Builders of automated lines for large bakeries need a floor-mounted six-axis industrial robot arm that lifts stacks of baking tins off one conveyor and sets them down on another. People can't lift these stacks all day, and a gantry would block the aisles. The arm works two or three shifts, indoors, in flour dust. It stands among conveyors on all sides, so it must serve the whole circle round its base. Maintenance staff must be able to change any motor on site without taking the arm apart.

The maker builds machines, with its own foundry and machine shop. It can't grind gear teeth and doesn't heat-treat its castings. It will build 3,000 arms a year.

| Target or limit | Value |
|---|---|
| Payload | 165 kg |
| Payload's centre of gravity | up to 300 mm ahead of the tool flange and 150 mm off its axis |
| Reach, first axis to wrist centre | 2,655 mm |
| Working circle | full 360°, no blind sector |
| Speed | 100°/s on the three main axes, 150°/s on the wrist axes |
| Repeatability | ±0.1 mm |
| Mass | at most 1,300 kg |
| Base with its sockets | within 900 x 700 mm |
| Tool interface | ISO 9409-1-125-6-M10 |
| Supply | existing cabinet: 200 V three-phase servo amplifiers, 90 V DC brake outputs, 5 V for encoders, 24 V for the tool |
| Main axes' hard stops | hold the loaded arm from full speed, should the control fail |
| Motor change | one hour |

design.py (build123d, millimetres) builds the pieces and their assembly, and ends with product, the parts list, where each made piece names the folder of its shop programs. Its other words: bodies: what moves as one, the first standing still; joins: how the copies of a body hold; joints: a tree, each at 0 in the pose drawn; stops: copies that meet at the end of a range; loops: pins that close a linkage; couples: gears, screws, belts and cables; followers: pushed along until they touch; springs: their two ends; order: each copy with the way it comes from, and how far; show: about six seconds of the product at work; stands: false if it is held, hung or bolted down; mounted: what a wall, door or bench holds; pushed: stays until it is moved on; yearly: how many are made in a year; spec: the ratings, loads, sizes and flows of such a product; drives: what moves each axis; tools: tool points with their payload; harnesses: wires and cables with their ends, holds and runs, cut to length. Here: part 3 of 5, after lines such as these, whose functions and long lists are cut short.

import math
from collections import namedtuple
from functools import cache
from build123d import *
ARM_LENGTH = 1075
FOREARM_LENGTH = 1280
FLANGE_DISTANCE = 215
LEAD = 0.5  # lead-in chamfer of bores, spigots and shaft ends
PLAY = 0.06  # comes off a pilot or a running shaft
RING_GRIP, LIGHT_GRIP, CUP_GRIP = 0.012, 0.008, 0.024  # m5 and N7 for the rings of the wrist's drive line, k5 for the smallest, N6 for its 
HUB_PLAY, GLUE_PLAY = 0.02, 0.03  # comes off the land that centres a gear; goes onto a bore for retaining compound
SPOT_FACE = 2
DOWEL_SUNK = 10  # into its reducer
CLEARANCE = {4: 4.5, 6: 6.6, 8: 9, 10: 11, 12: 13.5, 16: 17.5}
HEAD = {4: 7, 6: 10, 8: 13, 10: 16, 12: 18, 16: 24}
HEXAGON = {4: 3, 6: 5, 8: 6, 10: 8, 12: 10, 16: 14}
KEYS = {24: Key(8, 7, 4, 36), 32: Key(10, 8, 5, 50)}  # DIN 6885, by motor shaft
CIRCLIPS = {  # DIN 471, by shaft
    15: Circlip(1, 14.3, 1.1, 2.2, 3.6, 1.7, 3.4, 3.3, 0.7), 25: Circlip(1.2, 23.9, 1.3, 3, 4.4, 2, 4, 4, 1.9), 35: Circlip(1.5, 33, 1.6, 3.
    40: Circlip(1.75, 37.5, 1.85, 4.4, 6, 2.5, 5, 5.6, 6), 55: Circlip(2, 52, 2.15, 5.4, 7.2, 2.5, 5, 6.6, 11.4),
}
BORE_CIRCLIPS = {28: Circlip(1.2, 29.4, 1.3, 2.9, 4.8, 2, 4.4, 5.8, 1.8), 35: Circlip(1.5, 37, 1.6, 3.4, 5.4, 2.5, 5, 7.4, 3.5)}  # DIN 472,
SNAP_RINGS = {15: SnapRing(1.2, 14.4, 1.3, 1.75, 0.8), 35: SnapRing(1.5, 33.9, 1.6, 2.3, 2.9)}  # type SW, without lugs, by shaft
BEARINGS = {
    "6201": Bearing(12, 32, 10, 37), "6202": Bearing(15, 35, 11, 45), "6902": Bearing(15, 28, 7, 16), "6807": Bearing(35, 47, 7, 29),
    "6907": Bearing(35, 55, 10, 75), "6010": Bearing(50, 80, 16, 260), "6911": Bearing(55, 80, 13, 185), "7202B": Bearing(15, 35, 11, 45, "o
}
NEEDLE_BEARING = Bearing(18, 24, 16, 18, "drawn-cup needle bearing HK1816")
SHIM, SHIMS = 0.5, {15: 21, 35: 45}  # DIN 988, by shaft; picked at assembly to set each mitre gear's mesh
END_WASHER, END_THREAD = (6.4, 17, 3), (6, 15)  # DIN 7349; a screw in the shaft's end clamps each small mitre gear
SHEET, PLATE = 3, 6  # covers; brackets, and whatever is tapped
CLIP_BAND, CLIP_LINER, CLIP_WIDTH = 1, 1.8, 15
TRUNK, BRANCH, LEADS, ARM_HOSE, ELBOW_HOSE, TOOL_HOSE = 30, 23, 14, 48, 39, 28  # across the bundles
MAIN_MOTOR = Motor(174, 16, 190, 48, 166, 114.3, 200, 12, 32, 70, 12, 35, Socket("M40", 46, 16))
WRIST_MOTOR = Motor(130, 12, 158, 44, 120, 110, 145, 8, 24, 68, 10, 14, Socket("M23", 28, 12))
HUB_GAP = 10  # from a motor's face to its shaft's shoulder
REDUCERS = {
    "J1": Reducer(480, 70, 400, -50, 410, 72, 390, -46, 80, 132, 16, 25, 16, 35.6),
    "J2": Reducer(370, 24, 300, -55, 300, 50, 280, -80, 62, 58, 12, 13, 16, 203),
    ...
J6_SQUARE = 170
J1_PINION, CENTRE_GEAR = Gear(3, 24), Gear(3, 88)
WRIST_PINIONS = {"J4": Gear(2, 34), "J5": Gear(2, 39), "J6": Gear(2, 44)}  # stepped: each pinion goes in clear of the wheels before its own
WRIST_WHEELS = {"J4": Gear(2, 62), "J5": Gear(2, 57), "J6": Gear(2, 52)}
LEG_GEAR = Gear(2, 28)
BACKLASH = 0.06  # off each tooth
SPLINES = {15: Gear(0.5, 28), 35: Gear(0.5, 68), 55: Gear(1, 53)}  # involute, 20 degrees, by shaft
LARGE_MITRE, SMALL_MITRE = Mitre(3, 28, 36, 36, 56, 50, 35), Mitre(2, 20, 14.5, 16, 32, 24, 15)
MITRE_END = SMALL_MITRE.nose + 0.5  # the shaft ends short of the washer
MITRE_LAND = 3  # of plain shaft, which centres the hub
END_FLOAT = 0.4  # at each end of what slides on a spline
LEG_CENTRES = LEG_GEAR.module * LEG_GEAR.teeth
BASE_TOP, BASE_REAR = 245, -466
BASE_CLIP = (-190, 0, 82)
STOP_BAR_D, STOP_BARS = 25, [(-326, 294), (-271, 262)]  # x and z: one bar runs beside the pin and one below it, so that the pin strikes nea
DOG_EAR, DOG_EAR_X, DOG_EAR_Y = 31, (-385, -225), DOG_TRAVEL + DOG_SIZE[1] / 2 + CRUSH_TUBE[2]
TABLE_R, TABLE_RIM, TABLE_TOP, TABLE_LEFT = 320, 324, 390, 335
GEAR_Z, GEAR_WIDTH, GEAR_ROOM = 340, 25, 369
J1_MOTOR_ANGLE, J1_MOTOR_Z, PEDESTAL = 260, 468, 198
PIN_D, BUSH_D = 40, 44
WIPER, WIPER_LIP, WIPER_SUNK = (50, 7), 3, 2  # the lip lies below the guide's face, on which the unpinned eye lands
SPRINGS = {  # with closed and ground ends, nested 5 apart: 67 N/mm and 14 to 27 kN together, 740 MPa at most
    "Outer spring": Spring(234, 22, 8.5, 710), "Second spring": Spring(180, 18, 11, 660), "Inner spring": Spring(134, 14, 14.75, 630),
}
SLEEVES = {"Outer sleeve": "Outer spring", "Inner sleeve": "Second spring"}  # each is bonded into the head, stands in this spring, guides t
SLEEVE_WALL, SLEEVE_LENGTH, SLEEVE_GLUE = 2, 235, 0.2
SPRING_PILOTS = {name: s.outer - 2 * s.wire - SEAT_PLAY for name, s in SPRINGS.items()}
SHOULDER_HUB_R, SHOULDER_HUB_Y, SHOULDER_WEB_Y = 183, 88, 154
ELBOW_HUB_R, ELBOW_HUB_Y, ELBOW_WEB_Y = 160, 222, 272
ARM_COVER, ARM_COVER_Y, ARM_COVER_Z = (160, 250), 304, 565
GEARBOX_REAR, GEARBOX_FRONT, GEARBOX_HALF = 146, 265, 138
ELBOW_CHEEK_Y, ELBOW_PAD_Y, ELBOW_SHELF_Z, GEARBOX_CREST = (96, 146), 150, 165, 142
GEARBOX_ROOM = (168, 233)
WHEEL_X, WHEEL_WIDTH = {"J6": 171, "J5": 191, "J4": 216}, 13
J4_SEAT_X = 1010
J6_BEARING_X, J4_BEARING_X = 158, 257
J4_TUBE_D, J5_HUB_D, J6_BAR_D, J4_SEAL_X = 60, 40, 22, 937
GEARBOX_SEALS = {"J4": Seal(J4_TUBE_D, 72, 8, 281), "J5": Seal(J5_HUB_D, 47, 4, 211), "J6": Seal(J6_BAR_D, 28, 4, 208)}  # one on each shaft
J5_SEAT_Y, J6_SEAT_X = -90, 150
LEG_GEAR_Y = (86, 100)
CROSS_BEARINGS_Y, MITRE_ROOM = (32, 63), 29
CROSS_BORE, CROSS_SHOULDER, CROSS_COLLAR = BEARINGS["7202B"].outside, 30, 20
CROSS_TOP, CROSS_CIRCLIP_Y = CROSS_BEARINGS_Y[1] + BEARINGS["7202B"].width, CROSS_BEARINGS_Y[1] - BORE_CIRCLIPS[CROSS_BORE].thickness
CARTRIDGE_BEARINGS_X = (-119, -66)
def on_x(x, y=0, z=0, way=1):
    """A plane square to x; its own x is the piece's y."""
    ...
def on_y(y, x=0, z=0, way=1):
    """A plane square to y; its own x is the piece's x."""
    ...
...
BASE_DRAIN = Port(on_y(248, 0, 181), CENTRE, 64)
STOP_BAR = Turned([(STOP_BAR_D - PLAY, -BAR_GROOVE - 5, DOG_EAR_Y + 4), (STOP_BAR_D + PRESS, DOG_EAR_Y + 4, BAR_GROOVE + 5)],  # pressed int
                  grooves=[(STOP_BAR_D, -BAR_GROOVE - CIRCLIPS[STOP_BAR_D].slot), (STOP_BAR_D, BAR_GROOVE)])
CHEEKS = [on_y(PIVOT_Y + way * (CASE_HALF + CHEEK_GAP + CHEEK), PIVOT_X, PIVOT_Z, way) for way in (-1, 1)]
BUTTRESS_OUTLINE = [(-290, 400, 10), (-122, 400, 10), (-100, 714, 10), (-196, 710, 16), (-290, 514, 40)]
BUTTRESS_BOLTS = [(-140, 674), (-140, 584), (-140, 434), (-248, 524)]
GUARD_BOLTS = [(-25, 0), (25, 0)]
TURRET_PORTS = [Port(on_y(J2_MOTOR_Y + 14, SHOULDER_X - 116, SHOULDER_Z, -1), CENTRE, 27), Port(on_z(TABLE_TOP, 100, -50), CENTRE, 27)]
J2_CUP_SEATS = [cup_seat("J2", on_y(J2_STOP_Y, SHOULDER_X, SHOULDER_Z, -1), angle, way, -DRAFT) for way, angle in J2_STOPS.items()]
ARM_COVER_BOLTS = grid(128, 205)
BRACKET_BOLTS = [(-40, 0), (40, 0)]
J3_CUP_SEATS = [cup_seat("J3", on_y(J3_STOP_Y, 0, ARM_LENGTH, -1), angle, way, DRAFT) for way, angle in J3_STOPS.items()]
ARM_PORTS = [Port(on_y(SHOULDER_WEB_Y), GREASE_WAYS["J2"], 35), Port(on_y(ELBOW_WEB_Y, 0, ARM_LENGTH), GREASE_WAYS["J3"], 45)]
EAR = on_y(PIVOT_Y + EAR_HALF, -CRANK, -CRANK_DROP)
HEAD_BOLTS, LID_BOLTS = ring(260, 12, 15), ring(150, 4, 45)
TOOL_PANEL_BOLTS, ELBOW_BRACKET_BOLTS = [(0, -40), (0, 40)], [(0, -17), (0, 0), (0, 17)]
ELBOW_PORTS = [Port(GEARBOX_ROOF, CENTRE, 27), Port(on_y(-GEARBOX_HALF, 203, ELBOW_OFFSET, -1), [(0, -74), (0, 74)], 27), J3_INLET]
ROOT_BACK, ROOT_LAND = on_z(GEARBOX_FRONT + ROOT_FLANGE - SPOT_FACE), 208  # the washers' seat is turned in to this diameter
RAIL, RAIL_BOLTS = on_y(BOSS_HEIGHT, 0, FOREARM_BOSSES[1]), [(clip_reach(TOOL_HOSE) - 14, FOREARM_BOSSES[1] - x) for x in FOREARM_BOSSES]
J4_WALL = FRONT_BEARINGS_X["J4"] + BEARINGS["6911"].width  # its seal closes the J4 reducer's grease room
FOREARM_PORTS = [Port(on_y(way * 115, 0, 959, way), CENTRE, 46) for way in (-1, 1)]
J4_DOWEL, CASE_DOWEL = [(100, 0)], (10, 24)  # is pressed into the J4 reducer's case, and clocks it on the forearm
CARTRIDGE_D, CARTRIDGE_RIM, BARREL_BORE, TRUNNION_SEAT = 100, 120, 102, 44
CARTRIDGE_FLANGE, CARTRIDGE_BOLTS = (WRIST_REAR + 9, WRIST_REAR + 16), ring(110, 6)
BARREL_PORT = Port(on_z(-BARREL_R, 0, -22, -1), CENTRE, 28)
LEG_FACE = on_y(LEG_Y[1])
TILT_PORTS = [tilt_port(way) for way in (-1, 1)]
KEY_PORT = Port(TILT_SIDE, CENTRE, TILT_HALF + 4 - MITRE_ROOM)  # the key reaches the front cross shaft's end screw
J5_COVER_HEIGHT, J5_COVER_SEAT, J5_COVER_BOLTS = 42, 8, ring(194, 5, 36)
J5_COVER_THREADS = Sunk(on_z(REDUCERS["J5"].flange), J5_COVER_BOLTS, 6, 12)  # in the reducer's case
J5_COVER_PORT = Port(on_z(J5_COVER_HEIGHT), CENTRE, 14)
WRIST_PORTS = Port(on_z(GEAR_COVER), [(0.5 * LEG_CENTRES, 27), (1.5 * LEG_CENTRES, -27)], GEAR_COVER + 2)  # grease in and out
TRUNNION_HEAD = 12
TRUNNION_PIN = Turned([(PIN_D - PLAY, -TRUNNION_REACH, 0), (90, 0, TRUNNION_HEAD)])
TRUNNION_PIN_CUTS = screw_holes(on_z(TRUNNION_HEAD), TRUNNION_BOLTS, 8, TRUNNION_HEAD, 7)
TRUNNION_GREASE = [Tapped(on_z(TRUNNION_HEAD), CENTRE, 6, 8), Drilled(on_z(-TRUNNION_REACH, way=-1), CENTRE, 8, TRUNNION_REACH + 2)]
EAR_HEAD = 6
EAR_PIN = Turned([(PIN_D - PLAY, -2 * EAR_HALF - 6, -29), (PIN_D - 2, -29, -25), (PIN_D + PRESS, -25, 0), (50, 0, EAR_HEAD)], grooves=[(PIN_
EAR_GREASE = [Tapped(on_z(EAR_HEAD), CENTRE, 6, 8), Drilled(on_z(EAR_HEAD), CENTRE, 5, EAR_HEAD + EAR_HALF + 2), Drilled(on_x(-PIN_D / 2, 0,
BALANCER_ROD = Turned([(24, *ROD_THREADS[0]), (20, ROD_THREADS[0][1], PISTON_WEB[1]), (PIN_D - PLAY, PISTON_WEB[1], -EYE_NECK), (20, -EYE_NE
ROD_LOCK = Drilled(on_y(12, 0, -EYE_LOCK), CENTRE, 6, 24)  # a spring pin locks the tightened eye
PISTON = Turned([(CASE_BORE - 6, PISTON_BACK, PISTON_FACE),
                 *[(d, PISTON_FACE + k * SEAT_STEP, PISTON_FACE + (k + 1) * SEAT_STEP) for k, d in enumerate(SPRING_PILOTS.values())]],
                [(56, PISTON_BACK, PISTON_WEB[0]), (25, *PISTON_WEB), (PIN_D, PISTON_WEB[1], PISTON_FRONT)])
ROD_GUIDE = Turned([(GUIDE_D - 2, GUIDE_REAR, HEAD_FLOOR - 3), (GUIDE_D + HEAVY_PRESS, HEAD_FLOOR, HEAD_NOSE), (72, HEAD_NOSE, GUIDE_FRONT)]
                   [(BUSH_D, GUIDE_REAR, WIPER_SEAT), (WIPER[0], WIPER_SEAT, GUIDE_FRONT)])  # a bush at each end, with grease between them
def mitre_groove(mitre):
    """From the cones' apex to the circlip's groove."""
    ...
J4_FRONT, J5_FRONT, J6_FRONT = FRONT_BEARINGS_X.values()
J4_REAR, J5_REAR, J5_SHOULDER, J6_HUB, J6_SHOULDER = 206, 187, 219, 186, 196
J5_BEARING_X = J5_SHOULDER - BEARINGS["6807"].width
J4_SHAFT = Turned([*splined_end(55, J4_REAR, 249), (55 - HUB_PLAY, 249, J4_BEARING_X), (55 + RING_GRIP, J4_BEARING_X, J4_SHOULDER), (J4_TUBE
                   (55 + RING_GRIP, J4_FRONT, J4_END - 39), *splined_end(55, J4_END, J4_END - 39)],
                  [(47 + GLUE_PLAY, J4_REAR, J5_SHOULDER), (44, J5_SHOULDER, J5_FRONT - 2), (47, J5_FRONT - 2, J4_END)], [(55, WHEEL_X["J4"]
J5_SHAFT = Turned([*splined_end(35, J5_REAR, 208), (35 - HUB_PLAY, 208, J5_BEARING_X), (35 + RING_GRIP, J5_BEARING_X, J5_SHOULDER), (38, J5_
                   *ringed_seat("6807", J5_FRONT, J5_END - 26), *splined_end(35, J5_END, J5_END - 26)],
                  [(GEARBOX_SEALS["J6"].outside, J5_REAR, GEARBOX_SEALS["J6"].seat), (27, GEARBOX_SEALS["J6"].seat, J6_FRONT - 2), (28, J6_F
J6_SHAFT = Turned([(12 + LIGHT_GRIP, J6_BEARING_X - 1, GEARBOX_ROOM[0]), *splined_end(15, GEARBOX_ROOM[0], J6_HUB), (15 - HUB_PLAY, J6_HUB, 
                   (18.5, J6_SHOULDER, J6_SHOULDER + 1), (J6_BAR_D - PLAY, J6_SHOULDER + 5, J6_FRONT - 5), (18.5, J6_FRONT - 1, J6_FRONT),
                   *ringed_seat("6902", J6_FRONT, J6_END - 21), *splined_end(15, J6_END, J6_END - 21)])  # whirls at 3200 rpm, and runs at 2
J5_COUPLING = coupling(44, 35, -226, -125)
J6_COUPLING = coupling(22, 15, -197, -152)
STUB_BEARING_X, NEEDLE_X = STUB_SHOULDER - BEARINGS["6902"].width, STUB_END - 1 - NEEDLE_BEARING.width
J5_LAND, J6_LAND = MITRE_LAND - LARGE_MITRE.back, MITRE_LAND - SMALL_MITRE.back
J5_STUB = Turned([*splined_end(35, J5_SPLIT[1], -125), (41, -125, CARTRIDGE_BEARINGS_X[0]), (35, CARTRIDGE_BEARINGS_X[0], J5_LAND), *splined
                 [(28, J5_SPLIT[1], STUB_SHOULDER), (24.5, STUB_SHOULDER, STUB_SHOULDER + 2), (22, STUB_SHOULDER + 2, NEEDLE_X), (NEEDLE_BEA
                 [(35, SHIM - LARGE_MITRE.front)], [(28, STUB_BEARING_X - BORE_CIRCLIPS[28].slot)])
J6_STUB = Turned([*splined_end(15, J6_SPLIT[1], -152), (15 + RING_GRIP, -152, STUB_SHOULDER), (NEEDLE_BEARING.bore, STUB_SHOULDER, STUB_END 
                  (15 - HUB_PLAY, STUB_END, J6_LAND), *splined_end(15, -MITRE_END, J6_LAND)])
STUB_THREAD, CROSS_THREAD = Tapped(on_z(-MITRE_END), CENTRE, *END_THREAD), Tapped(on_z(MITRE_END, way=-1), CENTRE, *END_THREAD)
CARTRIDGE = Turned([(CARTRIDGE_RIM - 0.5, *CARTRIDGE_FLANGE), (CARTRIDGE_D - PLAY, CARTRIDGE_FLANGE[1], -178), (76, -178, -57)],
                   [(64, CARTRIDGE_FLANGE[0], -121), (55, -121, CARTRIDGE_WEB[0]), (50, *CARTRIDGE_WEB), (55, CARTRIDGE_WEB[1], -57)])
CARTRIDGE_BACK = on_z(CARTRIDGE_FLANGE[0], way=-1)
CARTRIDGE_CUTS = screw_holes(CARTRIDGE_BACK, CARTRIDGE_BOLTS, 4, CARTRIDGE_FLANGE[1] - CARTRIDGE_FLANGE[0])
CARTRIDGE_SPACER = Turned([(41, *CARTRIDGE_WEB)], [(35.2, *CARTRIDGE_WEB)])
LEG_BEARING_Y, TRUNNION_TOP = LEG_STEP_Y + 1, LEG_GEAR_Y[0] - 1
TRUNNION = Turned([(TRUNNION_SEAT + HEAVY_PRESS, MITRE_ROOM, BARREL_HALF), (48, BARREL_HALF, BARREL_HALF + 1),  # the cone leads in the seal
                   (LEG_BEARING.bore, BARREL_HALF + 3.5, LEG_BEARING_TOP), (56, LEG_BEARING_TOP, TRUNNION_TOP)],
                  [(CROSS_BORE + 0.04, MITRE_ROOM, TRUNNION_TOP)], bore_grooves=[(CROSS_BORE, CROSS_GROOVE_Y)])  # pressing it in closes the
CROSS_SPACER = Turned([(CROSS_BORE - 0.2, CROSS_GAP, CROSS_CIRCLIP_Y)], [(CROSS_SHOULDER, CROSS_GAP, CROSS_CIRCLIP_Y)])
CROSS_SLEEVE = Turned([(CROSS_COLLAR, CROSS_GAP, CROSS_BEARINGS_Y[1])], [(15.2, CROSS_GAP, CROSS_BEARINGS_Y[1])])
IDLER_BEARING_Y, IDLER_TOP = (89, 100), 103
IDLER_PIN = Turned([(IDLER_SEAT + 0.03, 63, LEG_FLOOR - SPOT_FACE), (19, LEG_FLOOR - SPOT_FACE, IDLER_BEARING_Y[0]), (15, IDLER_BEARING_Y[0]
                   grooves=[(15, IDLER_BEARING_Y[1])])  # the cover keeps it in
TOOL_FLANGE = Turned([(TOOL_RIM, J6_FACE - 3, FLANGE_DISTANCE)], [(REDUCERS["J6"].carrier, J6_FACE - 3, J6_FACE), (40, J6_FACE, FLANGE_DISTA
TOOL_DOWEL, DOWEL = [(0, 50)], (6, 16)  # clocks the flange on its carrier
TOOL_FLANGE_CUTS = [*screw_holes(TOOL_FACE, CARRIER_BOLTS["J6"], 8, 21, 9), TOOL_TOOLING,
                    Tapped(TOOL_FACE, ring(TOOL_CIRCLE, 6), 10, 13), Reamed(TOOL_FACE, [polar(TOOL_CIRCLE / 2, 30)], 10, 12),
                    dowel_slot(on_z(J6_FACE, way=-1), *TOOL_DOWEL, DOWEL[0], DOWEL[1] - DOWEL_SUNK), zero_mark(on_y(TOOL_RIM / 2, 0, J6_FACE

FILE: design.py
def make_trunnion_pin():
    with BuildPart() as pin:
        add(turned(TRUNNION_PIN))
        machine(TRUNNION_PIN_CUTS + TRUNNION_GREASE)
    return pin.part


def make_ear_pin():
    with BuildPart() as pin:
        add(turned(EAR_PIN))
        machine(EAR_GREASE)
    return pin.part


def make_balancer_rod():
    with BuildPart() as rod:
        add(turned(BALANCER_ROD))
        machine([ROD_LOCK])
    return rod.part


def make_rod_guide():
    return turned(ROD_GUIDE)


def make_piston():
    return turned(PISTON)


def coil(spring):
    return tube(spring.outer, spring.wire, SPRING_LENGTH)


def make_outer_spring():
    return coil(SPRINGS["Outer spring"])


def make_second_spring():
    return coil(SPRINGS["Second spring"])


def make_inner_spring():
    return coil(SPRINGS["Inner spring"])


def make_outer_sleeve():
    return tube(SPRING_PILOTS[SLEEVES["Outer sleeve"]], SLEEVE_WALL, SLEEVE_LENGTH)


def make_inner_sleeve():
    return tube(SPRING_PILOTS[SLEEVES["Inner sleeve"]], SLEEVE_WALL, SLEEVE_LENGTH)


def make_j4_shaft():
    return turned(J4_SHAFT)


def make_j5_shaft():
    return turned(J5_SHAFT)


def make_j6_shaft():
    return turned(J6_SHAFT)


def keyed_hub(sizes):
    with BuildPart() as hub:
        add(turned(sizes))
        add(keyway(*sizes.inside[0]), mode=Mode.SUBTRACT)
    return hub.part


def make_j5_coupling():
    return turned(J5_COUPLING)


def make_j6_coupling():
    return turned(J6_COUPLING)


def make_j5_stub():
    return turned(J5_STUB)


def make_j6_stub():
    with BuildPart() as stub:
        add(turned(J6_STUB))
        machine([STUB_THREAD])
    return stub.part


def make_cartridge():
    with BuildPart() as cartridge:
        add(turned(CARTRIDGE))
        machine(CARTRIDGE_CUTS)
    return cartridge.part


def make_cartridge_spacer():
    return turned(CARTRIDGE_SPACER)


def make_wrist_trunnion():
    return turned(TRUNNION)


def make_cross_spacer():
    return turned(CROSS_SPACER)


def make_cross_sleeve():
    return turned(CROSS_SLEEVE)


def make_idler_pin():
    return turned(IDLER_PIN)


def make_tool_flange():
    with BuildPart() as flange:
        add(turned(TOOL_FLANGE))
        machine(TOOL_FLANGE_CUTS)
    return flange.part


# ================================================================ spur gears
def tip(gear):
    return gear.module * (gear.teeth + 2)


def pinion_blank(axis):
    start, end, floor = WHEEL_X[axis] - GEARBOX_REAR - 1, 85, WRIST_MOTOR.reach + 0.5
    return Turned([(42, HUB_GAP, start), (tip(WRIST_PINIONS[axis]), start, start + WHEEL_WIDTH + 2), (42, start + WHEEL_WIDTH + 2, end)], [(WRIST_MOTOR.shaft, HUB_GAP, floor), (34, floor, end)])


def wheel_teeth(axis):
    return tip(WRIST_WHEELS[axis]), WHEEL_X[axis], WHEEL_X[axis] + WHEEL_WIDTH


J1_PINION_END, CENTRE_WEB = J1_MOTOR_Z - GEAR_Z + 1, GEAR_Z + 12
J1_PINION_BLANK = Turned([(56, HUB_GAP, J1_PINION_END - GEAR_WIDTH - 2), (tip(J1_PINION), J1_PINION_END - GEAR_WIDTH - 2, J1_PINION_END)],
                         [(MAIN_MOTOR.shaft, HUB_GAP, MAIN_MOTOR.reach + 0.5), (42, MAIN_MOTOR.reach + 0.5, J1_PINION_END)])
CENTRE_BLANK = Turned([(tip(CENTRE_GEAR), GEAR_Z, GEAR_Z + GEAR_WIDTH)], [(125, GEAR_Z, CENTRE_WEB), (220, CENTRE_WEB, GEAR_Z + GEAR_WIDTH)])
CENTRE_BOLTS = ring(150, 6)
CENTRE_CUTS = screw_holes(on_z(CENTRE_WEB), CENTRE_BOLTS, 8, CENTRE_WEB - GEAR_Z)
PINION_BLANKS = {axis: pinion_blank(axis) for axis in WHEEL_X}
WHEEL_BLANKS = {
    "J4": Turned([wheel_teeth("J4"), (66, wheel_teeth("J4")[2], J4_BEARING_X)], [splined_bore(55, WHEEL_X["J4"], 241), (55, 241, J4_BEARING_X)]),
    "J5": Turned([wheel_teeth("J5"), (J5_HUB_D - PLAY, wheel_teeth("J5")[2], J5_BEARING_X)], [splined_bore(35, WHEEL_X["J5"], 204), (35, 204, J5_BEARING_X)]),
    "J6": Turned([(20, GEARBOX_ROOM[0], WHEEL_X["J6"]), wheel_teeth("J6"), (J6_BAR_D, wheel_teeth("J6")[2], J6_SHOULDER)], [splined_bore(15, GEARBOX_ROOM[0], 182), (15, 182, J6_SHOULDER)]),
}
CROSS_BLANK = Turned([*splined_end(15, MITRE_END, -J6_LAND), (15 - HUB_PLAY, -J6_LAND, CROSS_BEARINGS_Y[0]), (15 + RING_GRIP, CROSS_BEARINGS_Y[0], CROSS_TOP),
                      (CROSS_COLLAR, CROSS_TOP, LEG_GEAR_Y[0]), (tip(LEG_GEAR), *LEG_GEAR_Y)])
IDLER_BLANK = Turned([(tip(LEG_GEAR), *LEG_GEAR_Y), (46, LEG_GEAR_Y[1], IDLER_TOP)], [(CROSS_BORE - RING_GRIP, LEG_GEAR_Y[0], IDLER_BEARING_Y[1]), (CROSS_SHOULDER, IDLER_BEARING_Y[1], IDLER_TOP)],
                     bore_grooves=[(CROSS_BORE, IDLER_BEARING_Y[0] - BORE_CIRCLIPS[CROSS_BORE].slot)])


def spur(blank, gear, keyed=False):
    """Teeth on the largest step of a turned blank."""
    with BuildPart() as wheel:
        add(keyed_hub(blank) if keyed else turned(blank))
        add(tooth_gaps(gear, *max(blank.outside)[1:]), mode=Mode.SUBTRACT)
    return wheel.part


def make_j1_pinion():
    return spur(J1_PINION_BLANK, J1_PINION, keyed=True)


def make_centre_gear():
    with BuildPart() as gear:
        add(spur(CENTRE_BLANK, CENTRE_GEAR))
        machine(CENTRE_CUTS)
    return gear.part


def make_j4_pinion():
    return spur(PINION_BLANKS["J4"], WRIST_PINIONS["J4"], keyed=True)


def make_j5_pinion():
    return spur(PINION_BLANKS["J5"], WRIST_PINIONS["J5"], keyed=True)


def make_j6_pinion():
    return spur(PINION_BLANKS["J6"], WRIST_PINIONS["J6"], keyed=True)


def make_j4_wheel():
    return spur(WHEEL_BLANKS["J4"], WRIST_WHEELS["J4"])


def make_j5_wheel():
    return spur(WHEEL_BLANKS["J5"], WRIST_WHEELS["J5"])


def make_j6_wheel():
    return spur(WHEEL_BLANKS["J6"], WRIST_WHEELS["J6"])


def make_cross_shaft():
    with BuildPart() as shaft:
        add(spur(CROSS_BLANK, LEG_GEAR))
        machine([CROSS_THREAD])
    return shaft.part


def make_idler():
    return spur(IDLER_BLANK, LEG_GEAR)


# ================================================================ sheet metal
# A face on z = 0 with (points, diameter) holes, windows, flanges folded from its edges, and threads.
Sheet = namedtuple("Sheet", "face holes windows flanges threads gauge", defaults=[(), (), (), SHEET])
Flange = namedtuple("Flange", "start end length way")  # the face lies left of start to end; way 1 folds up
BEND_R = {SHEET: 4, PLATE: 6}
SOCKET_PLACES = [(-96, 0), (-34, 0), (66, 0)]  # power, signal, battery box

SOCKET_BODY, BATTERY_BODY = (36, 108), (100, 108)
PANEL_UNITS = (SOCKET_BODY, SOCKET_BODY, BATTERY_BODY)
UNIT_BOLTS = {SOCKET_BODY: grid(32, 130), BATTERY_BODY: grid(90, 130)}  # bulkhead housing 24B; battery box
SOCKET_BOLTS = [(u + a, v + b) for (u, v), size in zip(SOCKET_PLACES, PANEL_UNITS) for a, b in UNIT_BOLTS[size]]
SOCKET_DEPTH, BATTERY_DEPTH = 22, 66
SHELF_DROP = ELBOW_BRACKET.origin.Z - ELBOW_SHELF_Z - PLATE - BEND_R[PLATE]
BASE_DROP = BASE_BRACKET.origin.Z - BASE_CLIP[2] - PLATE - BEND_R[PLATE]


def shelf_thread(seat, name):
    """For a clip on a bracket's folded leg."""
    return Tapped(Plane(seat.location.inverse() * CLIPS[name].plane.location), [(clip_reach(CLIPS[name].d), 0)], 6, PLATE + 3)


def window(place, size):
    return oblong(place[0] - size[0] / 2, place[0] + size[0] / 2, place[1] - size[1] / 2, place[1] + size[1] / 2, 3)


def tapped_through(points, d):
    return [Tapped(on_z(PLATE), points, d, PLATE + 3)]


CONNECTOR_PLATE = Sheet(window((0, 0), PANEL_SIZE), [(PANEL_BOLTS, 6.6)], [window(p, s) for p, s in zip(SOCKET_PLACES, PANEL_UNITS)],
                        threads=tapped_through(SOCKET_BOLTS, 4), gauge=PLATE)
TURRET_PLATE = Sheet(BUTTRESS_OUTLINE, [(BUTTRESS_BOLTS, 6.6)])
CHANNEL_COVER = Sheet(window((0, 0), ARM_COVER), [(ARM_COVER_BOLTS, 6.6)])
BALANCER_LID = Sheet(180, [(LID_BOLTS, 6.6), (CENTRE, 5)])  # the middle hole vents the case
CABLE_BRIDGE = Sheet(oblong(-24, 106, -26, 26, 6), [(BRIDGE_BOLTS, 6.6)], threads=tapped_through([(clip_reach(TRUNK), 0)], 6), gauge=PLATE)
CONDUIT_RAIL = Sheet(oblong(-26, 20, -200, 200, 6), [(RAIL_BOLTS, 6.6)])
CABLE_GUARD = Sheet([(85, 22, 8), (-85, 22, 8), (-65, -115), (65, -115)], [(GUARD_BOLTS, 6.6)], flanges=[Flange((-65, -115), (65, -115), 30, -1)])
SHOULDER_CLAMP = Sheet([(60, 16, 8), (-52, 16, 8), (-52, -30), (-58, -36), (-58, -145), (66, -145), (66, -36), (60, -30)], [(BRACKET_BOLTS, 6.6), ([(34, -112), (46, -73)], 9)],
                       flanges=[Flange((-58, -36), (-58, -145), 18, 1), Flange((66, -145), (66, -36), 18, 1)], threads=tapped_through([(10 - clip_reach(ARM_HOSE), -125)], 6), gauge=PLATE)
ELBOW_CLAMP = Sheet([(-22, -26, 6), (40, -26, 20), (175, 40, 20), (175, SHELF_DROP), (106, SHELF_DROP), (106, 62), (40, 26), (-22, 26, 6)], [(ELBOW_BRACKET_BOLTS, 6.6)],
                    flanges=[Flange((175, SHELF_DROP), (106, SHELF_DROP), 60, -1)], threads=[shelf_thread(ELBOW_BRACKET, "elbow")], gauge=PLATE)
BASE_CLAMP = Sheet([(-30, -11, 6), (30, -11, 6), (30, BASE_DROP), (-30, BASE_DROP)], [(BASE_BRACKET_BOLTS, 6.6)],  # comes out through the base's window with the harness
                   flanges=[Flange((30, BASE_DROP), (-30, BASE_DROP), 80, -1)], threads=[shelf_thread(BASE_BRACKET, "base")], gauge=PLATE)


def folded(flange, gauge):
    """The bend and the straight leg that stand on one edge of the face."""
    start, run = Vector(*flange.start, gauge / 2), Vector(*flange.end) - Vector(*flange.start)
    middle = BEND_R[gauge] + gauge / 2
    with BuildPart() as leg:
        with BuildSketch(Plane(start, x_dir=(run.Y, -run.X, 0), z_dir=-run * flange.way)):
            with Locations((0, middle)):
                Circle(BEND_R[gauge] + gauge)
                Circle(BEND_R[gauge], mode=Mode.SUBTRACT)
                Rectangle(2 * middle, 2 * middle, align=(Align.MIN, Align.MAX), mode=Mode.INTERSECT)
            with Locations((middle, middle)):
                Rectangle(gauge, flange.length, align=(Align.CENTER, Align.MIN))
        extrude(amount=run.length, dir=run.normalized())
    return leg.part


def sheet_metal(sizes):
    with BuildPart() as sheet:
        with BuildSketch():
            add(outline(sizes.face)) if isinstance(sizes.face, list) else Circle(sizes.face / 2)
            for points, d in sizes.holes:
                with Locations(*points):
                    Circle(d / 2, mode=Mode.SUBTRACT)
            for points in sizes.windows:
                add(outline(points), mode=Mode.SUBTRACT)
        extrude(amount=sizes.gauge, dir=(0, 0, 1))
        for flange in sizes.flanges:
            add(folded(flange, sizes.gauge))
        machine(sizes.threads)
    return sheet.part


def make_connector_plate():
    return sheet_metal(CONNECTOR_PLATE)


def make_turret_plate():
    return sheet_metal(TURRET_PLATE)


def make_channel_cover():
    return sheet_metal(CHANNEL_COVER)


def make_balancer_lid():
    return sheet_metal(BALANCER_LID)


def make_cable_bridge():
    return sheet_metal(CABLE_BRIDGE)


def make_conduit_rail():
    return sheet_metal(CONDUIT_RAIL)


def make_cable_guard():
    return sheet_metal(CABLE_GUARD)


def make_shoulder_bracket():
    return sheet_metal(SHOULDER_CLAMP)


def make_elbow_bracket():
    return sheet_metal(ELBOW_CLAMP)


def make_base_bracket():
    return sheet_metal(BASE_CLAMP)


# ================================================================ bought units
def power_socket(motor):
    return on_x(motor.square / 2 + motor.socket.depth + 4, 0, 30 - motor.body)


def coder_socket(motor):
    return on_x(motor.square / 2 + 10, 0, -motor.body - 15)


def m12_socket(plane):
    return spun([(0, -14), (10, -14), (10, 0), (7.7, 0), (7.7, -9.5), (4, -9.5), (4, -0.5), (0, -0.5)], plane)


def tapped_hole(plane, d, depth):
    return Sunk(plane, CENTRE, d, depth)


def sunk_key(d, z):
    """A key in its seat, toward +x of a shaft."""
    return on_x(d / 2 - KEYS[d].sunk, 0, z + KEYS[d].length / 2).location


@cache
def make_key(d):
    with BuildPart() as key:
        with BuildSketch():
            SlotOverall(KEYS[d].length, KEYS[d].width, rotation=90)
        extrude(amount=KEYS[d].height)
    return key.part


@cache
def make_motor(motor):
    """Flange, laminated stator and rear housing, with the power socket."""
    half = motor.square / 2
    with BuildPart() as frame:
        with BuildSketch() as square:
            Rectangle(motor.square, motor.square)
            chamfer(square.vertices(), motor.screw)
        extrude(amount=-motor.body)
        with BuildSketch(on_z(-motor.flange)):  # flutes for the screwdriver
            with PolarLocations(motor.circle / 2 + 1.2 * motor.screw, 4, 45):
                Circle(2.2 * motor.screw)
        extrude(amount=-motor.body, mode=Mode.SUBTRACT)
        with BuildSketch(on_z(-34)):  # the stack lies back from the end shields
            Rectangle(motor.square + 2, motor.square + 2)
            Rectangle(motor.square - 4, motor.square - 4, mode=Mode.SUBTRACT)
        extrude(amount=90 - motor.body, mode=Mode.SUBTRACT)
        add(spun([(0, 0), ((motor.pilot - PLAY) / 2, 0), ((motor.pilot - PLAY) / 2, 5), (motor.pilot / 2 - 1, 6), (0, 6)]))
        r, deep = motor.socket.plug / 2, motor.socket.depth
        add(spun([(r + 0.2, 0), (r + 3, 0), (r + 3, -deep), (r + 6, -deep), (r + 6, -deep - 7), (0, -deep - 7), (0, -0.5), (r - 4, -0.5), (r - 4, -deep - 1), (r + 0.2, -deep - 1)], power_socket(motor)))
        journal, gap = motor.shaft / 2 + 4.1, 0.6 * half
        add(spun([(0, 7), (journal, 7), (journal, -28), (gap, -28), (gap, 54 - motor.body), (0.7 * half, 54 - motor.body), (0.7 * half, 14 - motor.body),
                  (10.1, 14 - motor.body), (10.1, -motor.body), (0, -motor.body)]), mode=Mode.SUBTRACT)
        machine([Sunk(Plane.XY, ring(motor.circle, 4, 45), CLEARANCE[motor.screw], motor.flange)])
    return frame.part


@cache
def make_rotor(motor):
    r, magnets = motor.shaft / 2, 0.3 * motor.square - 1
    with BuildPart() as rotor:
        add(spun([(0, motor.reach), (r - LEAD, motor.reach), (r, motor.reach - LEAD), (r, HUB_GAP), (r + 4, HUB_GAP), (r + 4, -28.1), (magnets, -28.1),
                  (magnets, 58 - motor.body), (10, 58 - motor.body), (10, -motor.body - 20), (0, -motor.body - 20)]))
        add(sunk_key(motor.shaft, HUB_GAP + 5) * make_key(motor.shaft))
        machine([tapped_hole(on_z(motor.reach), motor.end_screw, 30)])
    return rotor.part


@cache
def make_brake(motor):
    r = 0.35 * motor.square
    return spun([(10.5, 14), (r, 14), (r, 38), (r - 8, 38), (r - 8, 44), (r - 2, 44), (r - 2, 50), (10.5, 50)], on_z(-motor.body))


@cache
def make_coder(motor):
    """The pulse coder in its red cap, with its socket."""
    r, back = motor.cap_d / 2, on_z(-motor.body, way=-1)
    with BuildPart() as cap:
        add(spun([(0, 0), (r, 0), (r - 4, 31, 9), (0.56 * r, 33, 3), (0.52 * r, motor.cap, 5), (0, motor.cap)], back))
        add(slab(back, [(0, -0.6 * r), (motor.square / 2, -20, 6), (motor.square / 2, 20, 6), (0, 0.6 * r)], 29))
        seats = [back.offset(22).shift_origin((u, v, -motor.body - 22)) for u, v in ring(motor.cap_d - 10, 4, 45)]
        add([boss(seat, 16, 22) for seat in seats])
        machine([Sunk(seat.offset(12), CENTRE, 10, 14) for seat in seats])
        add([seat.offset(-2) * make_screw(4, 10) for seat in seats])
        add(m12_socket(coder_socket(motor)))
        machine([Sunk(on_z(-motor.body), CENTRE, 21, 21)])
    return cap.part


def case_head(axis):
    return REDUCERS[axis].flange - REDUCERS[axis].sink


THROUGH_HEADS = {"J4": on_z(-23, way=-1), "J5": on_z(33)}  # these carriers are screwed right through
CARRIER_THREAD = {"J1": 30, "J2": 30, "J3": 24, "J6": 18}


def make_reducer_case(axis):
    """Pin ring, with the outer races of the main bearings and the lip seal."""
    u = REDUCERS[axis]
    pilot, nose, race = (u.pilot - PLAY) / 2, (u.nose - PLAY) / 2, u.carrier / 2 + 0.05
    with BuildPart() as case:
        add(spun([(race, u.back), (pilot - 1, u.back), (pilot, u.back + 1), (pilot, 0), (u.rim / 2, 0), (u.rim / 2, u.flange - 1), (u.rim / 2 - 1, u.flange),
                  (nose, u.flange), (nose, u.front - 1), (nose - 1, u.front), (race, u.front), (race, u.front - 14), (race - 4, u.front - 18),
                  (race - 4, u.back + 14), (race, u.back + 10)]))
        if axis == "J6":
            Box(J6_SQUARE, J6_SQUARE, 100, mode=Mode.INTERSECT)
        if axis == "J4":
            machine([Sunk(on_z(DOWEL_SUNK), J4_DOWEL, CASE_DOWEL[0], DOWEL_SUNK)])
        if axis == "J5":
            machine([J5_COVER_THREADS])
        machine([Sunk(on_z(u.flange), CASE_BOLTS[axis], d, depth) for d, depth in ((CLEARANCE[u.screw], u.flange), (HEAD[u.screw] + 1, u.sink)) if depth])
    return case.part


def make_reducer_carrier(axis):
    """Output carrier, with its crankshafts, planet gears and cycloid discs."""
    u = REDUCERS[axis]
    r = (u.carrier - PLAY) / 2
    with BuildPart() as carrier:
        add(spun([(0, u.rear), (r, u.rear), (r, u.back + 10), (r - 4, u.back + 14), (r - 4, u.front - 18), (r, u.front - 14), (r, u.face - 1), (r - 1, u.face), (0, u.face)]))
        if axis == "J4":
            add(turned(Turned([(CARTRIDGE_RIM - PLAY, 0, u.face + 4)])))
        if axis == "J5":
            add(turned(Turned([(BARREL_BORE - PLAY, u.rear - 3, 0)])))
        machine([Sunk(on_z(u.rear - 5, way=-1), CENTRE, u.bore, u.face - u.rear + (10 if axis in ("J1", "J4") else -2))])
        if axis in GREASE_WAYS:
            machine([Sunk(on_z(u.face + 5), GREASE_WAYS[axis], 12, u.face - u.rear + 10)])
        else:
            machine([Sunk(on_z(u.face), TOOL_DOWEL, DOWEL[0], DOWEL_SUNK)])
        if axis in THROUGH_HEADS:
            machine([Sunk(THROUGH_HEADS[axis].offset(20), CARRIER_BOLTS[axis], d, depth) for d, depth in ((CLEARANCE[10], 100), (HEAD[10] + 1, 20))])
        else:
            machine([Sunk(on_z(u.face), CARRIER_BOLTS[axis], u.out_screw, CARRIER_THREAD[axis])])
    return carrier.part


INPUT_WEB = MAIN_MOTOR.reach + 8
J6_INPUT_END = on_z(2 * LEG_CENTRES - J6_SEAT_X + MITRE_END, way=-1)


def make_reducer_input(axis):
    """The sun gear's shaft; those of J2 and J3 are drawn on their motors' faces."""
    with BuildPart() as sun:
        if axis == "J1":
            top = GEAR_Z - BASE_TOP
            add(turned(Turned([(131.9, -30, top - 14.9), (170, top - 14.9, top), (125 - PLAY, top, top + 10)], [(106, -30, top + 10)])))
            machine([Sunk(on_z(top), CENTRE_BOLTS, 8, 15)])
        elif axis in ("J2", "J3"):
            end = {"J2": 110, "J3": 150}[axis]
            add(keyed_hub(Turned([(56, HUB_GAP, end)], [(MAIN_MOTOR.shaft, HUB_GAP, MAIN_MOTOR.reach + 1), (13.5, MAIN_MOTOR.reach + 1, INPUT_WEB), (22, INPUT_WEB, end)])))
        elif axis == "J4":
            heel = J4_WALL - J4_SEAT_X + END_FLOAT  # behind it lies the front bearing's inner ring
            add(turned(Turned([(63, heel, -44), (70, -44, -40.1), (63.9, -40.1, 30)], [(57, heel, -5), splined_bore(55, -5, 30)])))
        else:
            mitre, apex = (LARGE_MITRE, J5_SEAT_Y) if axis == "J5" else (SMALL_MITRE, 2 * LEG_CENTRES - J6_SEAT_X)
            back, land, u = apex + mitre.back, apex + mitre.back - MITRE_LAND, REDUCERS[axis]
            end, grooves = (mitre.front - 4, [(mitre.bore, apex + mitre_groove(mitre))]) if axis == "J5" else (MITRE_END, [])
            add(turned(Turned([*splined_end(mitre.bore, apex + end, land), (mitre.bore, land, back), (u.bore - 0.1, back, u.face - 7.1)], grooves=grooves)))
            if axis == "J6":
                machine([tapped_hole(J6_INPUT_END, *END_THREAD)])
    return sun.part


@cache
def make_mitre_gear(mitre):
    cone = mitre.module * mitre.teeth / math.sqrt(2)
    at = lambda height, share=1: (share * (cone + height) / math.sqrt(2), share * (cone - height) / math.sqrt(2))
    share = mitre.front / at(-1.25 * mitre.module)[1]
    heel, bore, back = at(-2.2 * mitre.module), mitre.bore / 2, mitre.back - SHIM
    teeth = splined_bore(mitre.bore, mitre.nose, mitre.back - MITRE_LAND - 2)
    nose = [(bore + 2.5, mitre.nose), (bore + 2.5, mitre.front)] if mitre.nose < mitre.front else []
    gap = tooth_gap(mitre.module, mitre.teeth * math.sqrt(2), BACKLASH)
    with BuildPart() as cutter:
        loft([Plane((at(0, k)[0], 0, at(0, k)[1]), (1, 0, -1), (1, 0, 1)) * Pos(-cone * k, 0) * gap.face().scale(k, (0, 0, 0)) for k in (share - 0.05, 1.05)])
    with BuildPart() as gear:
        add(spun([(teeth.d / 2, teeth.start), *nose, at(-1.25 * mitre.module, share), at(mitre.module, share), at(mitre.module), heel, (mitre.hub / 2, heel[1]),
                  (mitre.hub / 2, back - 1), (mitre.hub / 2 - 1, back), (bore, back), (bore, teeth.end), (teeth.d / 2, teeth.end)]))
        add([Rot(0, 0, 360 * (k + 0.5) / mitre.teeth) * cutter.part for k in range(mitre.teeth)], mode=Mode.SUBTRACT)
        add(slab(on_z(teeth.start), spline_section(SPLINES[mitre.bore]), teeth.end - teeth.start), mode=Mode.SUBTRACT)
    return gear.part


@cache
def make_bearing_ring(size, side):
    """The inner ring, or the outer ring with the balls and seals."""
    bore, outside, width = BEARINGS[size][:3]
    r, big, land = bore / 2, outside / 2, 0.16 * (outside - bore)
    race = [(r + land + dip * land, share * width) for dip, share in ((0, 0.3), (-0.3, 0.38), (-0.3, 0.62), (0, 0.7))]
    if side == "inner":
        return spun([(r, 0), (r + land, 0), *race, (r + land, width), (r, width)])
    balls = [(radius + 0.05, z) for radius, z in [(r + land, width - 0.6), *race[::-1], (r + land, 0.6)]]
    return spun([(big - land, 0), (big, 0), (big, width), (big - land, width), (big - land, width - 0.6), *balls, (big - land, 0.6)])


def make_shaft_seal(d, outside, width):
    r, big = d / 2, outside / 2
    return spun([(r + 2, 0), (big, 0), (big, width), (big - 2, width), (big - 2, 2.5), (r + 3, 2.5), (r + 3, width - 1), (r + 1.5, width - 1), (r, 0.7 * width)])


def make_slim_seal(seal, oversize=0):
    """A lip without a spring, in the section of a needle bearing."""
    r, big, width = seal.shaft / 2, (seal.outside + oversize) / 2, seal.width
    return spun([(r + 1, 0), (big, 0), (big, width), (big - 1, width), (big - 1, 1.2), (r + 1.5, 1.2), (r + 0.8, width - 0.5), (r, width - 1)])


def make_rod_wiper():
    r, big, width = PIN_D / 2, WIPER[0] / 2, WIPER[1]
    return spun([(r + 1.5, 0), (big, 0), (big, width), (r + 2.5, width), (r + 0.8, width + WIPER_LIP), (r, width + WIPER_LIP), (r + 1.5, width - 2)])


@cache
def make_o_ring(outside):
    with BuildPart() as o_ring:
        Torus(outside / 2 - 1.75, 1.75)
    return o_ring.part


@cache
def make_bush(length):
    return spun([(PIN_D / 2, 0), (BUSH_D / 2, 0), (BUSH_D / 2, length), (PIN_D / 2, length)])


def make_needle_bearing():
    """The cup with its needles, which run on the shaft itself."""
    r, big, width = NEEDLE_BEARING.bore / 2, NEEDLE_BEARING.outside / 2, NEEDLE_BEARING.width
    with BuildPart() as cup:
        add(spun([(r + 0.4, 0), (big, 0, 0.8), (big, width, 0.8), (r + 0.4, width), (r + 0.4, width - 1), (r + 1.6, width - 1), (r + 1.6, 1), (r + 0.4, 1)]))
        with BuildSketch(on_z(1.7)):
            with PolarLocations(r + 1.01, 24):
                Circle(1)
        extrude(amount=width - 3.4)
    return cup.part


@cache
def make_circlip(d):
    size = CIRCLIPS[d]
    inner, across = size.groove / 2, (size.gap + size.wide) / 2
    with BuildPart() as circlip:
        with BuildSketch() as flat:
            with Locations((0, 0.2 * size.rim)):
                Circle(inner + 0.8 * size.rim)
            with Locations((-across, -0.6 * inner), (across, -0.6 * inner)):
                Rectangle(size.wide, inner + size.lug, align=(Align.CENTER, Align.MAX))
            Circle(inner + size.lug, mode=Mode.INTERSECT)
            Circle(inner, mode=Mode.SUBTRACT)
            Rectangle(size.gap, inner + 2 * size.lug, align=(Align.CENTER, Align.MAX), mode=Mode.SUBTRACT)
            fillet(flat.vertices(), 0.15 * size.rim)
            down = math.sqrt((inner + size.lug - size.hole) ** 2 - across ** 2)
            with Locations((-across, -down), (across, -down)):
                Circle(size.hole / 2, mode=Mode.SUBTRACT)
        extrude(amount=size.thickness)
    return circlip.part


@cache
def make_bore_circlip(d):
    size = BORE_CIRCLIPS[d]
    outer, across = size.groove / 2, (size.gap + size.wide) / 2
    down = math.sqrt((outer - size.lug + size.hole) ** 2 - across ** 2)
    with BuildPart() as circlip:
        with BuildSketch():
            Circle(outer)
            with Locations((0, -0.2 * size.rim)):
                Circle(outer - 0.8 * size.rim, mode=Mode.SUBTRACT)
            with Locations((-across, -down), (across, -down)):
                Circle(0.55 * size.wide)
                Circle(size.hole / 2, mode=Mode.SUBTRACT)
            Rectangle(size.gap, size.groove, align=(Align.CENTER, Align.MAX), mode=Mode.SUBTRACT)
        extrude(amount=size.thickness)
    return circlip.part


def make_snap_ring(d):
    size = SNAP_RINGS[d]
    with BuildPart() as snap_ring:
        add(tube(size.groove + 2 * size.rim, size.rim, size.thickness))
        Box(d, 3, 2 * d, align=(Align.MIN, Align.CENTER, Align.CENTER), mode=Mode.SUBTRACT)
    return snap_ring.part


@cache
def make_screw(d, length):
    with BuildPart() as screw:
        add(spun([(0, -length), (d / 2 - 0.6, -length), (d / 2, 0.6 - length), (d / 2, 0), (HEAD[d] / 2, 0), (HEAD[d] / 2, 0.9 * d), (HEAD[d] / 2 - 0.1 * d, d), (0, d)]))
        with BuildSketch(on_z(d)):
            RegularPolygon(HEXAGON[d] / 2, 6, major_radius=False)
        extrude(amount=-0.55 * d, mode=Mode.SUBTRACT)
    return screw.part


@cache
def make_washer(bore, outside, thickness):
    return spun([(bore / 2, 0), (outside / 2, 0), (outside / 2, thickness), (bore / 2, thickness)])


NUT_HEIGHT, EARTH_WASHER, RETAINER_WASHER = 24, 0.7, 1.6


def make_rod_nut():
    with BuildPart() as nut:
        with BuildSketch():
            RegularPolygon(18, 6, major_radius=False)
            Circle(12, mode=Mode.SUBTRACT)
        extrude(amount=NUT_HEIGHT)
    return nut.part


def make_grease_plug():
    with BuildPart() as plug:
        add(turned(Turned([(10, -8, 0)])))
        with BuildSketch():
            RegularPolygon(2.5, 6, major_radius=False)
        extrude(amount=-4, mode=Mode.SUBTRACT)
    return plug.part


GREASE_NIPPLE_D = 6  # thread, major diameter
GREASE_NIPPLE_DEEP = 5.5  # length of the thread
GREASE_NIPPLE_AF = 7  # hexagon, across flats
GREASE_NIPPLE_BODY = 3  # height of the hexagon
GREASE_NIPPLE_ANGLE = 0  # the head's lean from the thread's axis
GREASE_NIPPLE_Z = 3  # height at which the head's axis leaves the thread's
GREASE_NIPPLE_OUT = 0  # along the head's axis to its foot
GREASE_NIPPLE_HEAD = 6.5  # diameter of the head's bead, which the coupler grips


def make_grease_nipple_nipple():
    lean = math.radians(GREASE_NIPPLE_ANGLE)
    along = (math.sin(lean), 0, math.cos(lean))
    with BuildPart() as nipple:
        Cylinder(GREASE_NIPPLE_D / 2, GREASE_NIPPLE_DEEP, align=(Align.CENTER, Align.CENTER, Align.MAX))
        chamfer(nipple.edges().group_by(Axis.Z)[0], 0.6)
        with BuildSketch():
            RegularPolygon(GREASE_NIPPLE_AF / 2, 6, major_radius=False, rotation=30)  # a flat faces +x
        extrude(amount=GREASE_NIPPLE_BODY)
        with BuildSketch(Plane(origin=(0, 0, GREASE_NIPPLE_Z), x_dir=(along[2], 0, -along[0]), z_dir=(0, -1, 0))):  # half the head
            f = GREASE_NIPPLE_OUT
            Polygon((0, 0), (3, 0), (3, f), (2.45, f + 1.4), (2.45, f + 2.8), (GREASE_NIPPLE_HEAD / 2, f + 3.8), (GREASE_NIPPLE_HEAD / 2, f + 4.9), (1.6, f + 7.5), (0, f + 7.5), align=None)
        revolve(axis=Axis((0, 0, GREASE_NIPPLE_Z), along))
        with Locations(Plane(origin=(0, 0, GREASE_NIPPLE_Z), x_dir=(along[2], 0, -along[0]), z_dir=along).offset(GREASE_NIPPLE_OUT + 7.5)):
            Cylinder(1, 1, mode=Mode.SUBTRACT)
            with Locations((0, 0, -0.9)):
                Sphere(0.9)  # the ball that closes it
        with Locations((0, 0, -GREASE_NIPPLE_DEEP)):
            Cylinder(1.25, GREASE_NIPPLE_DEEP + GREASE_NIPPLE_Z, align=(Align.CENTER, Align.CENTER, Align.MIN), mode=Mode.SUBTRACT)
    return nipple.part


def make_spring_pin():
    with BuildPart() as pin:
        add(turned(Turned([(6, -20, 20)], [(3.6, -20, 20)])))
        Box(4, 0.8, 40, align=(Align.MIN, Align.CENTER, Align.CENTER), mode=Mode.SUBTRACT)
    return pin.part


def make_dowel(d, length):
    return turned(Turned([(d, 0, length)]))


@cache
def make_clip(d):
    """A rubber-lined P-clip: the bundle runs along y, the screw is at +x."""
    with BuildPart() as clip:
        with BuildSketch(Plane.XZ):
            Rectangle(clip_reach(d) + 8, 2 * CLIP_BAND, align=Align.MIN)
            with Locations((0, clip_height(d))):
                Circle(clip_height(d))
                Circle(d / 2, mode=Mode.SUBTRACT)
        extrude(amount=CLIP_WIDTH / 2, both=True)
        machine([Sunk(on_z(2 * CLIP_BAND), [(clip_reach(d), 0)], 6.4, 2 * CLIP_BAND)])
    return clip.part


def panel_unit(size, outside, inside):
    """A housing that passes a window of the connector plate, with a flange for four screws."""
    with BuildPart() as unit:
        add(slab(on_z(-inside), window((0, 0), (size[0] - 1, size[1] - 1)), inside))
        add(slab(Plane.XY, window((0, 0), (size[0] + 8, 140)), 5))
        add(slab(on_z(2), window((0, 0), (size[0] + 6, size[1] + 4)), outside, 2))
        machine([Sunk(on_z(5), UNIT_BOLTS[size], CLEARANCE[4], 5)])
    return unit.part


def panel_socket(*contacts):
    with BuildPart() as socket:
        add(panel_unit(SOCKET_BODY, 26, SOCKET_DEPTH))
        add(slab(on_z(12), window((0, 0), (34, 104)), 20), mode=Mode.SUBTRACT)
        machine([Sunk(on_z(12), points, d, 6) for points, d in contacts])
    return socket.part


def make_power_socket():
    modules = [14.7 * (k - 2.5) for k in range(6)]
    return panel_socket(([(u, v) for v in modules[:4] for u in (-10, 0, 10)], 7), ([(u, v + row) for v in modules[4:] for row in (-3, 3) for u in (-8, 0, 8)], 4.5))


def make_signal_socket():
    return panel_socket(([(5 * (column - 1.5), 5.4 * (row - 7.5)) for column in range(4) for row in range(16)], 3))


def make_battery_box():
    return panel_unit(BATTERY_BODY, 12, BATTERY_DEPTH)


TOOL_PORTS = [on_z(53, -12, -14), on_z(53, 14, 14), on_x(46, -14, 22), on_x(46, 14, 22)]


def make_tool_socket():
    with BuildPart() as box:
        add(slab(Plane.XY, oblong(-36, 36, -48, 48, 6), 5))
        add(slab(on_z(1), oblong(-34, 34, -32, 32, 8), 40, 3))
        add([m12_socket(port) for port in TOOL_PORTS])
        machine([Sunk(on_z(5), TOOL_PANEL_BOLTS, 6.6, 5)])
    return box.part


# ================================================================ where the drive lines stand
FLIP = Rot(180, 0, 0)


def meshed(frame, teeth, mate, mate_teeth, crossed=False):
    """The frame, turned about its z until a gap faces the tooth of its mate."""
    there, here = ((a.inverse() * b * Pos(0, 0, 10 * crossed)).position for a, b in ((mate, frame), (frame, mate)))
    lag = math.degrees(math.atan2(there.Y, there.X)) * mate_teeth / teeth
    sense = 1 if crossed else frame.z_axis.direction.dot(mate.z_axis.direction)
    return frame * Rot(0, 0, math.degrees(math.atan2(here.Y, here.X)) + sense * lag - 180 / teeth)


STUBS = FOREARM * Pos(0, 0, FOREARM_LENGTH)
J5_MITRE = meshed(CARRIER_AT["J5"] * Pos(0, 0, J5_SEAT_Y), LARGE_MITRE.teeth, STUBS * FLIP, LARGE_MITRE.teeth, True)
J5_INPUT = J5_MITRE * Pos(0, 0, -J5_SEAT_Y)
REAR_CROSS = meshed(LEG_AXES[0], SMALL_MITRE.teeth, STUBS * FLIP, SMALL_MITRE.teeth, True)
IDLER_AT = meshed(LEG_AXES[1], LEG_GEAR.teeth, REAR_CROSS, LEG_GEAR.teeth)
FRONT_CROSS = meshed(LEG_AXES[2], LEG_GEAR.teeth, IDLER_AT, LEG_GEAR.teeth)
J6_MITRE = meshed(TOOL * Pos(0, 0, 2 * LEG_CENTRES), SMALL_MITRE.teeth, FRONT_CROSS, SMALL_MITRE.teeth, True)
J6_INPUT = J6_MITRE * Pos(0, 0, J6_SEAT_X - 2 * LEG_CENTRES)
ROTOR_AT = {**MOTOR_AT, "J1": meshed(MOTOR_AT["J1"], J1_PINION.teeth, Pos(), CENTRE_GEAR.teeth),
            **{axis: meshed(MOTOR_AT[axis], WRIST_PINIONS[axis].teeth, FOREARM, WRIST_WHEELS[axis].teeth) for axis in WRIST_AXES}}


def up(frame, z):
    return frame * Pos(0, 0, z)


J5_COVER_AT, ROOT_SEAT = up(REDUCER_AT["J5"], REDUCERS["J5"].flange), FOREARM * ROOT_BACK.location
SEAL_AT = {axis: up(FOREARM, seal.seat) * FLIP for axis, seal in GEARBOX_SEALS.items()}
# Standard parts that are used in many places: name: (size, place, body).
BEARING_AT = {  # the bodies of the inner and the outer ring
    "J6 rear": ("6201", up(FOREARM, J6_BEARING_X), "J6 shaft", "elbow"),
    "J5 rear": ("6807", up(FOREARM, J5_BEARING_X), "J5 shaft", "J4 shaft"),
    "J4 rear": ("6911", up(FOREARM, J4_BEARING_X), "J4 shaft", "elbow"),
    "J4 front": ("6911", up(FOREARM, J4_FRONT), "J4 shaft", "elbow"),
    "J5 front": ("6807", up(FOREARM, J5_FRONT), "J5 shaft", "J4 shaft"),
    "J6 front": ("6902", up(FOREARM, J6_FRONT), "J6 shaft", "J5 shaft"),
    "cartridge rear": ("6907", up(NECK, CARTRIDGE_BEARINGS_X[0]), "J5 shaft", "wrist"),
    "cartridge front": ("6907", up(NECK, CARTRIDGE_BEARINGS_X[1]), "J5 shaft", "wrist"),
    "stub": ("6902", up(NECK, STUB_BEARING_X), "J6 shaft", "J5 shaft"),
    "rear cross low": ("7202B", up(REAR_CROSS, CROSS_BEARINGS_Y[0]), "rear cross shaft", "wrist"),  # each pair stands back to back
    "rear cross high": ("7202B", up(REAR_CROSS, CROSS_BEARINGS_Y[1]), "rear cross shaft", "wrist"),
    "front cross low": ("7202B", up(FRONT_CROSS, CROSS_BEARINGS_Y[0]), "front cross shaft", "tilt"),
    "front cross high": ("7202B", up(FRONT_CROSS, CROSS_BEARINGS_Y[1]), "front cross shaft", "tilt"),
    "idler": ("6202", up(IDLER_AT, IDLER_BEARING_Y[0]), "tilt", "idler"),
    "leg": ("6010", up(LEG_AXES[0], LEG_BEARING_Y), "wrist", "tilt"),
}
MITRE_AT = {
    "J5 stub": (LARGE_MITRE, STUBS * FLIP, "J5 shaft"), "J5 input": (LARGE_MITRE, J5_MITRE, "J5 input"),
    "J6 stub": (SMALL_MITRE, STUBS * FLIP, "J6 shaft"), "rear cross": (SMALL_MITRE, REAR_CROSS, "rear cross shaft"),
    "front cross": (SMALL_MITRE, FRONT_CROSS, "front cross shaft"), "J6 input": (SMALL_MITRE, J6_MITRE, "J6 input"),
}
SCREWED_MITRES = {name: (up(frame, mitre.nose) * FLIP, body) for name, (mitre, frame, body) in MITRE_AT.items() if mitre is SMALL_MITRE}
SHIM_AT = {(name, side): (mitre.bore, up(frame, z - SHIM), body) for name, (mitre, frame, body) in MITRE_AT.items()
           for side, z in (("back", mitre.back), ("front", mitre.front)) if side == "back" or mitre is LARGE_MITRE}
STOP_BAR_AT = [on_y(0, *at).location for at in STOP_BARS]
CRUSH_TUBE_AT = [on_y(way * DOG_EAR_Y, *at, -way).location for way in (-1, 1) for at in STOP_BARS]
GROOVED = {"J4 shaft": (J4_SHAFT, FOREARM, "J4 shaft"), "J5 shaft": (J5_SHAFT, FOREARM, "J5 shaft"), "idler pin": (IDLER_PIN, LEG_AXES[1], "tilt"), "ear pin": (EAR_PIN, ARM * EAR.location, "arm")}

CIRCLIP_AT = {
    **{name: (d, up(frame, z + 0.05), body) for name, (sizes, frame, body) in GROOVED.items() for d, z in sizes.grooves},
    **{name: (mitre.bore, up(frame, mitre.front - SHIM - CIRCLIPS[mitre.bore].thickness), body) for name, (mitre, frame, body) in MITRE_AT.items() if mitre is LARGE_MITRE},
    **{("stop bar", k, way): (d, up(frame, z + 0.05), "base") for k, frame in enumerate(STOP_BAR_AT) for way, (d, z) in zip((-1, 1), STOP_BAR.grooves)},
}
BORE_CIRCLIP_AT = {name: (d, up(frame, z + 0.05), body) for name, sizes, frame, body in (
    ("rear cross", TRUNNION, REAR_CROSS, "wrist"), ("front cross", TRUNNION, FRONT_CROSS, "tilt"), ("idler", IDLER_BLANK, IDLER_AT, "idler"), ("stub", J5_STUB, STUBS, "J5 shaft"),
) for d, z in sizes.bore_grooves}
PORTS = [  # each grease room has a way in and a way out
    (Pos(), "base", [BASE_DRAIN]), (Pos(), "turret", TURRET_PORTS), (ARM, "arm", ARM_PORTS), (ELBOW, "elbow", ELBOW_PORTS), (FOREARM, "elbow", FOREARM_PORTS),
    (WRIST, "wrist", [BARREL_PORT]), (TILT, "tilt", [*TILT_PORTS, KEY_PORT]), (TILT * LEG_FACE.location, "tilt", [WRIST_PORTS]), (J5_COVER_AT, "tilt", [J5_COVER_PORT]),
]
PLUG_AT = [(link * port.plane.location * Pos(u, v), body) for link, body, ports in PORTS for port in ports for u, v in port.points]
NIPPLE_AT = [*[(up(cheek.location, TRUNNION_HEAD), "turret") for cheek in CHEEKS], (up(ARM * EAR.location, EAR_HEAD), "arm")]
CUP_AT = {(axis, k): (link * seat.location, body) for axis, link, seats, body in (("J2", Pos(), J2_CUP_SEATS, "turret"), ("J3", ARM, J3_CUP_SEATS, "arm")) for k, seat in enumerate(seats, 1)}
PANEL_AT = [PANEL.location * Pos(u, v, PLATE) for u, v in SOCKET_PLACES]
SHOULDER_CLAMP_AT = ARM * SHOULDER_BRACKET.location
CASE_BODY = dict(zip(AXES, ("base", "turret", "elbow", "elbow", "tilt", "tilt")))
CARRIER_BODY = dict(zip(AXES, ("turret", "arm", "arm", "wrist", "wrist", "flange")))
MOTOR_BODY = dict(zip(AXES, ["turret"] * 2 + ["elbow"] * 4))
Screws = namedtuple("Screws", "d length face points body")  # the heads bear on the face
SCREWS = {
    **{f"{axis} case": Screws(REDUCERS[axis].screw, length, up(REDUCER_AT[axis], case_head(axis)), CASE_BOLTS[axis], CASE_BODY[axis])
       for axis, length in (("J1", 70), ("J2", 30), ("J3", 35), ("J4", 45), ("J5", 35), ("J6", 25))},
    "J5 cover": Screws(6, 16, up(J5_COVER_AT, J5_COVER_SEAT), J5_COVER_BOLTS, "tilt"),
    "cartridge": Screws(4, 16, NECK * CARTRIDGE_BACK.location, CARTRIDGE_BOLTS, "wrist"),
    "J1 carrier": Screws(16, 70, Pos(0, 0, TABLE_TOP - 20), CARRIER_BOLTS["J1"], "turret"),
    "J2 carrier": Screws(16, 55, ARM * on_y(SHOULDER_WEB_Y - SPOT_FACE).location, CARRIER_BOLTS["J2"], "arm"),
    "J3 carrier": Screws(12, 60, ARM * on_y(ELBOW_WEB_Y - SPOT_FACE, 0, ARM_LENGTH).location, CARRIER_BOLTS["J3"], "arm"),
    **{f"{axis} carrier": Screws(10, 80, CARRIER_AT[axis] * face.location, CARRIER_BOLTS[axis], "wrist") for axis, face in THROUGH_HEADS.items()},
    "J6 carrier": Screws(8, 25, up(TOOL, FLANGE_DISTANCE - 9), CARRIER_BOLTS["J6"], "flange"),
    **{f"{axis} motor": Screws(m.screw, 35 if m is MAIN_MOTOR else 25, up(MOTOR_AT[axis] * FLIP, m.flange), ring(m.circle, 4, 45), MOTOR_BODY[axis]) for axis, m in MOTORS.items()},
    "J1 pinion": Screws(12, 30, up(ROTOR_AT["J1"], MAIN_MOTOR.reach + 3.5), CENTRE, "J1 rotor"),
    **{f"{axis} pinion": Screws(12, 30, up(ROTOR_AT[axis], INPUT_WEB), CENTRE, f"{axis} rotor") for axis in ("J2", "J3")},
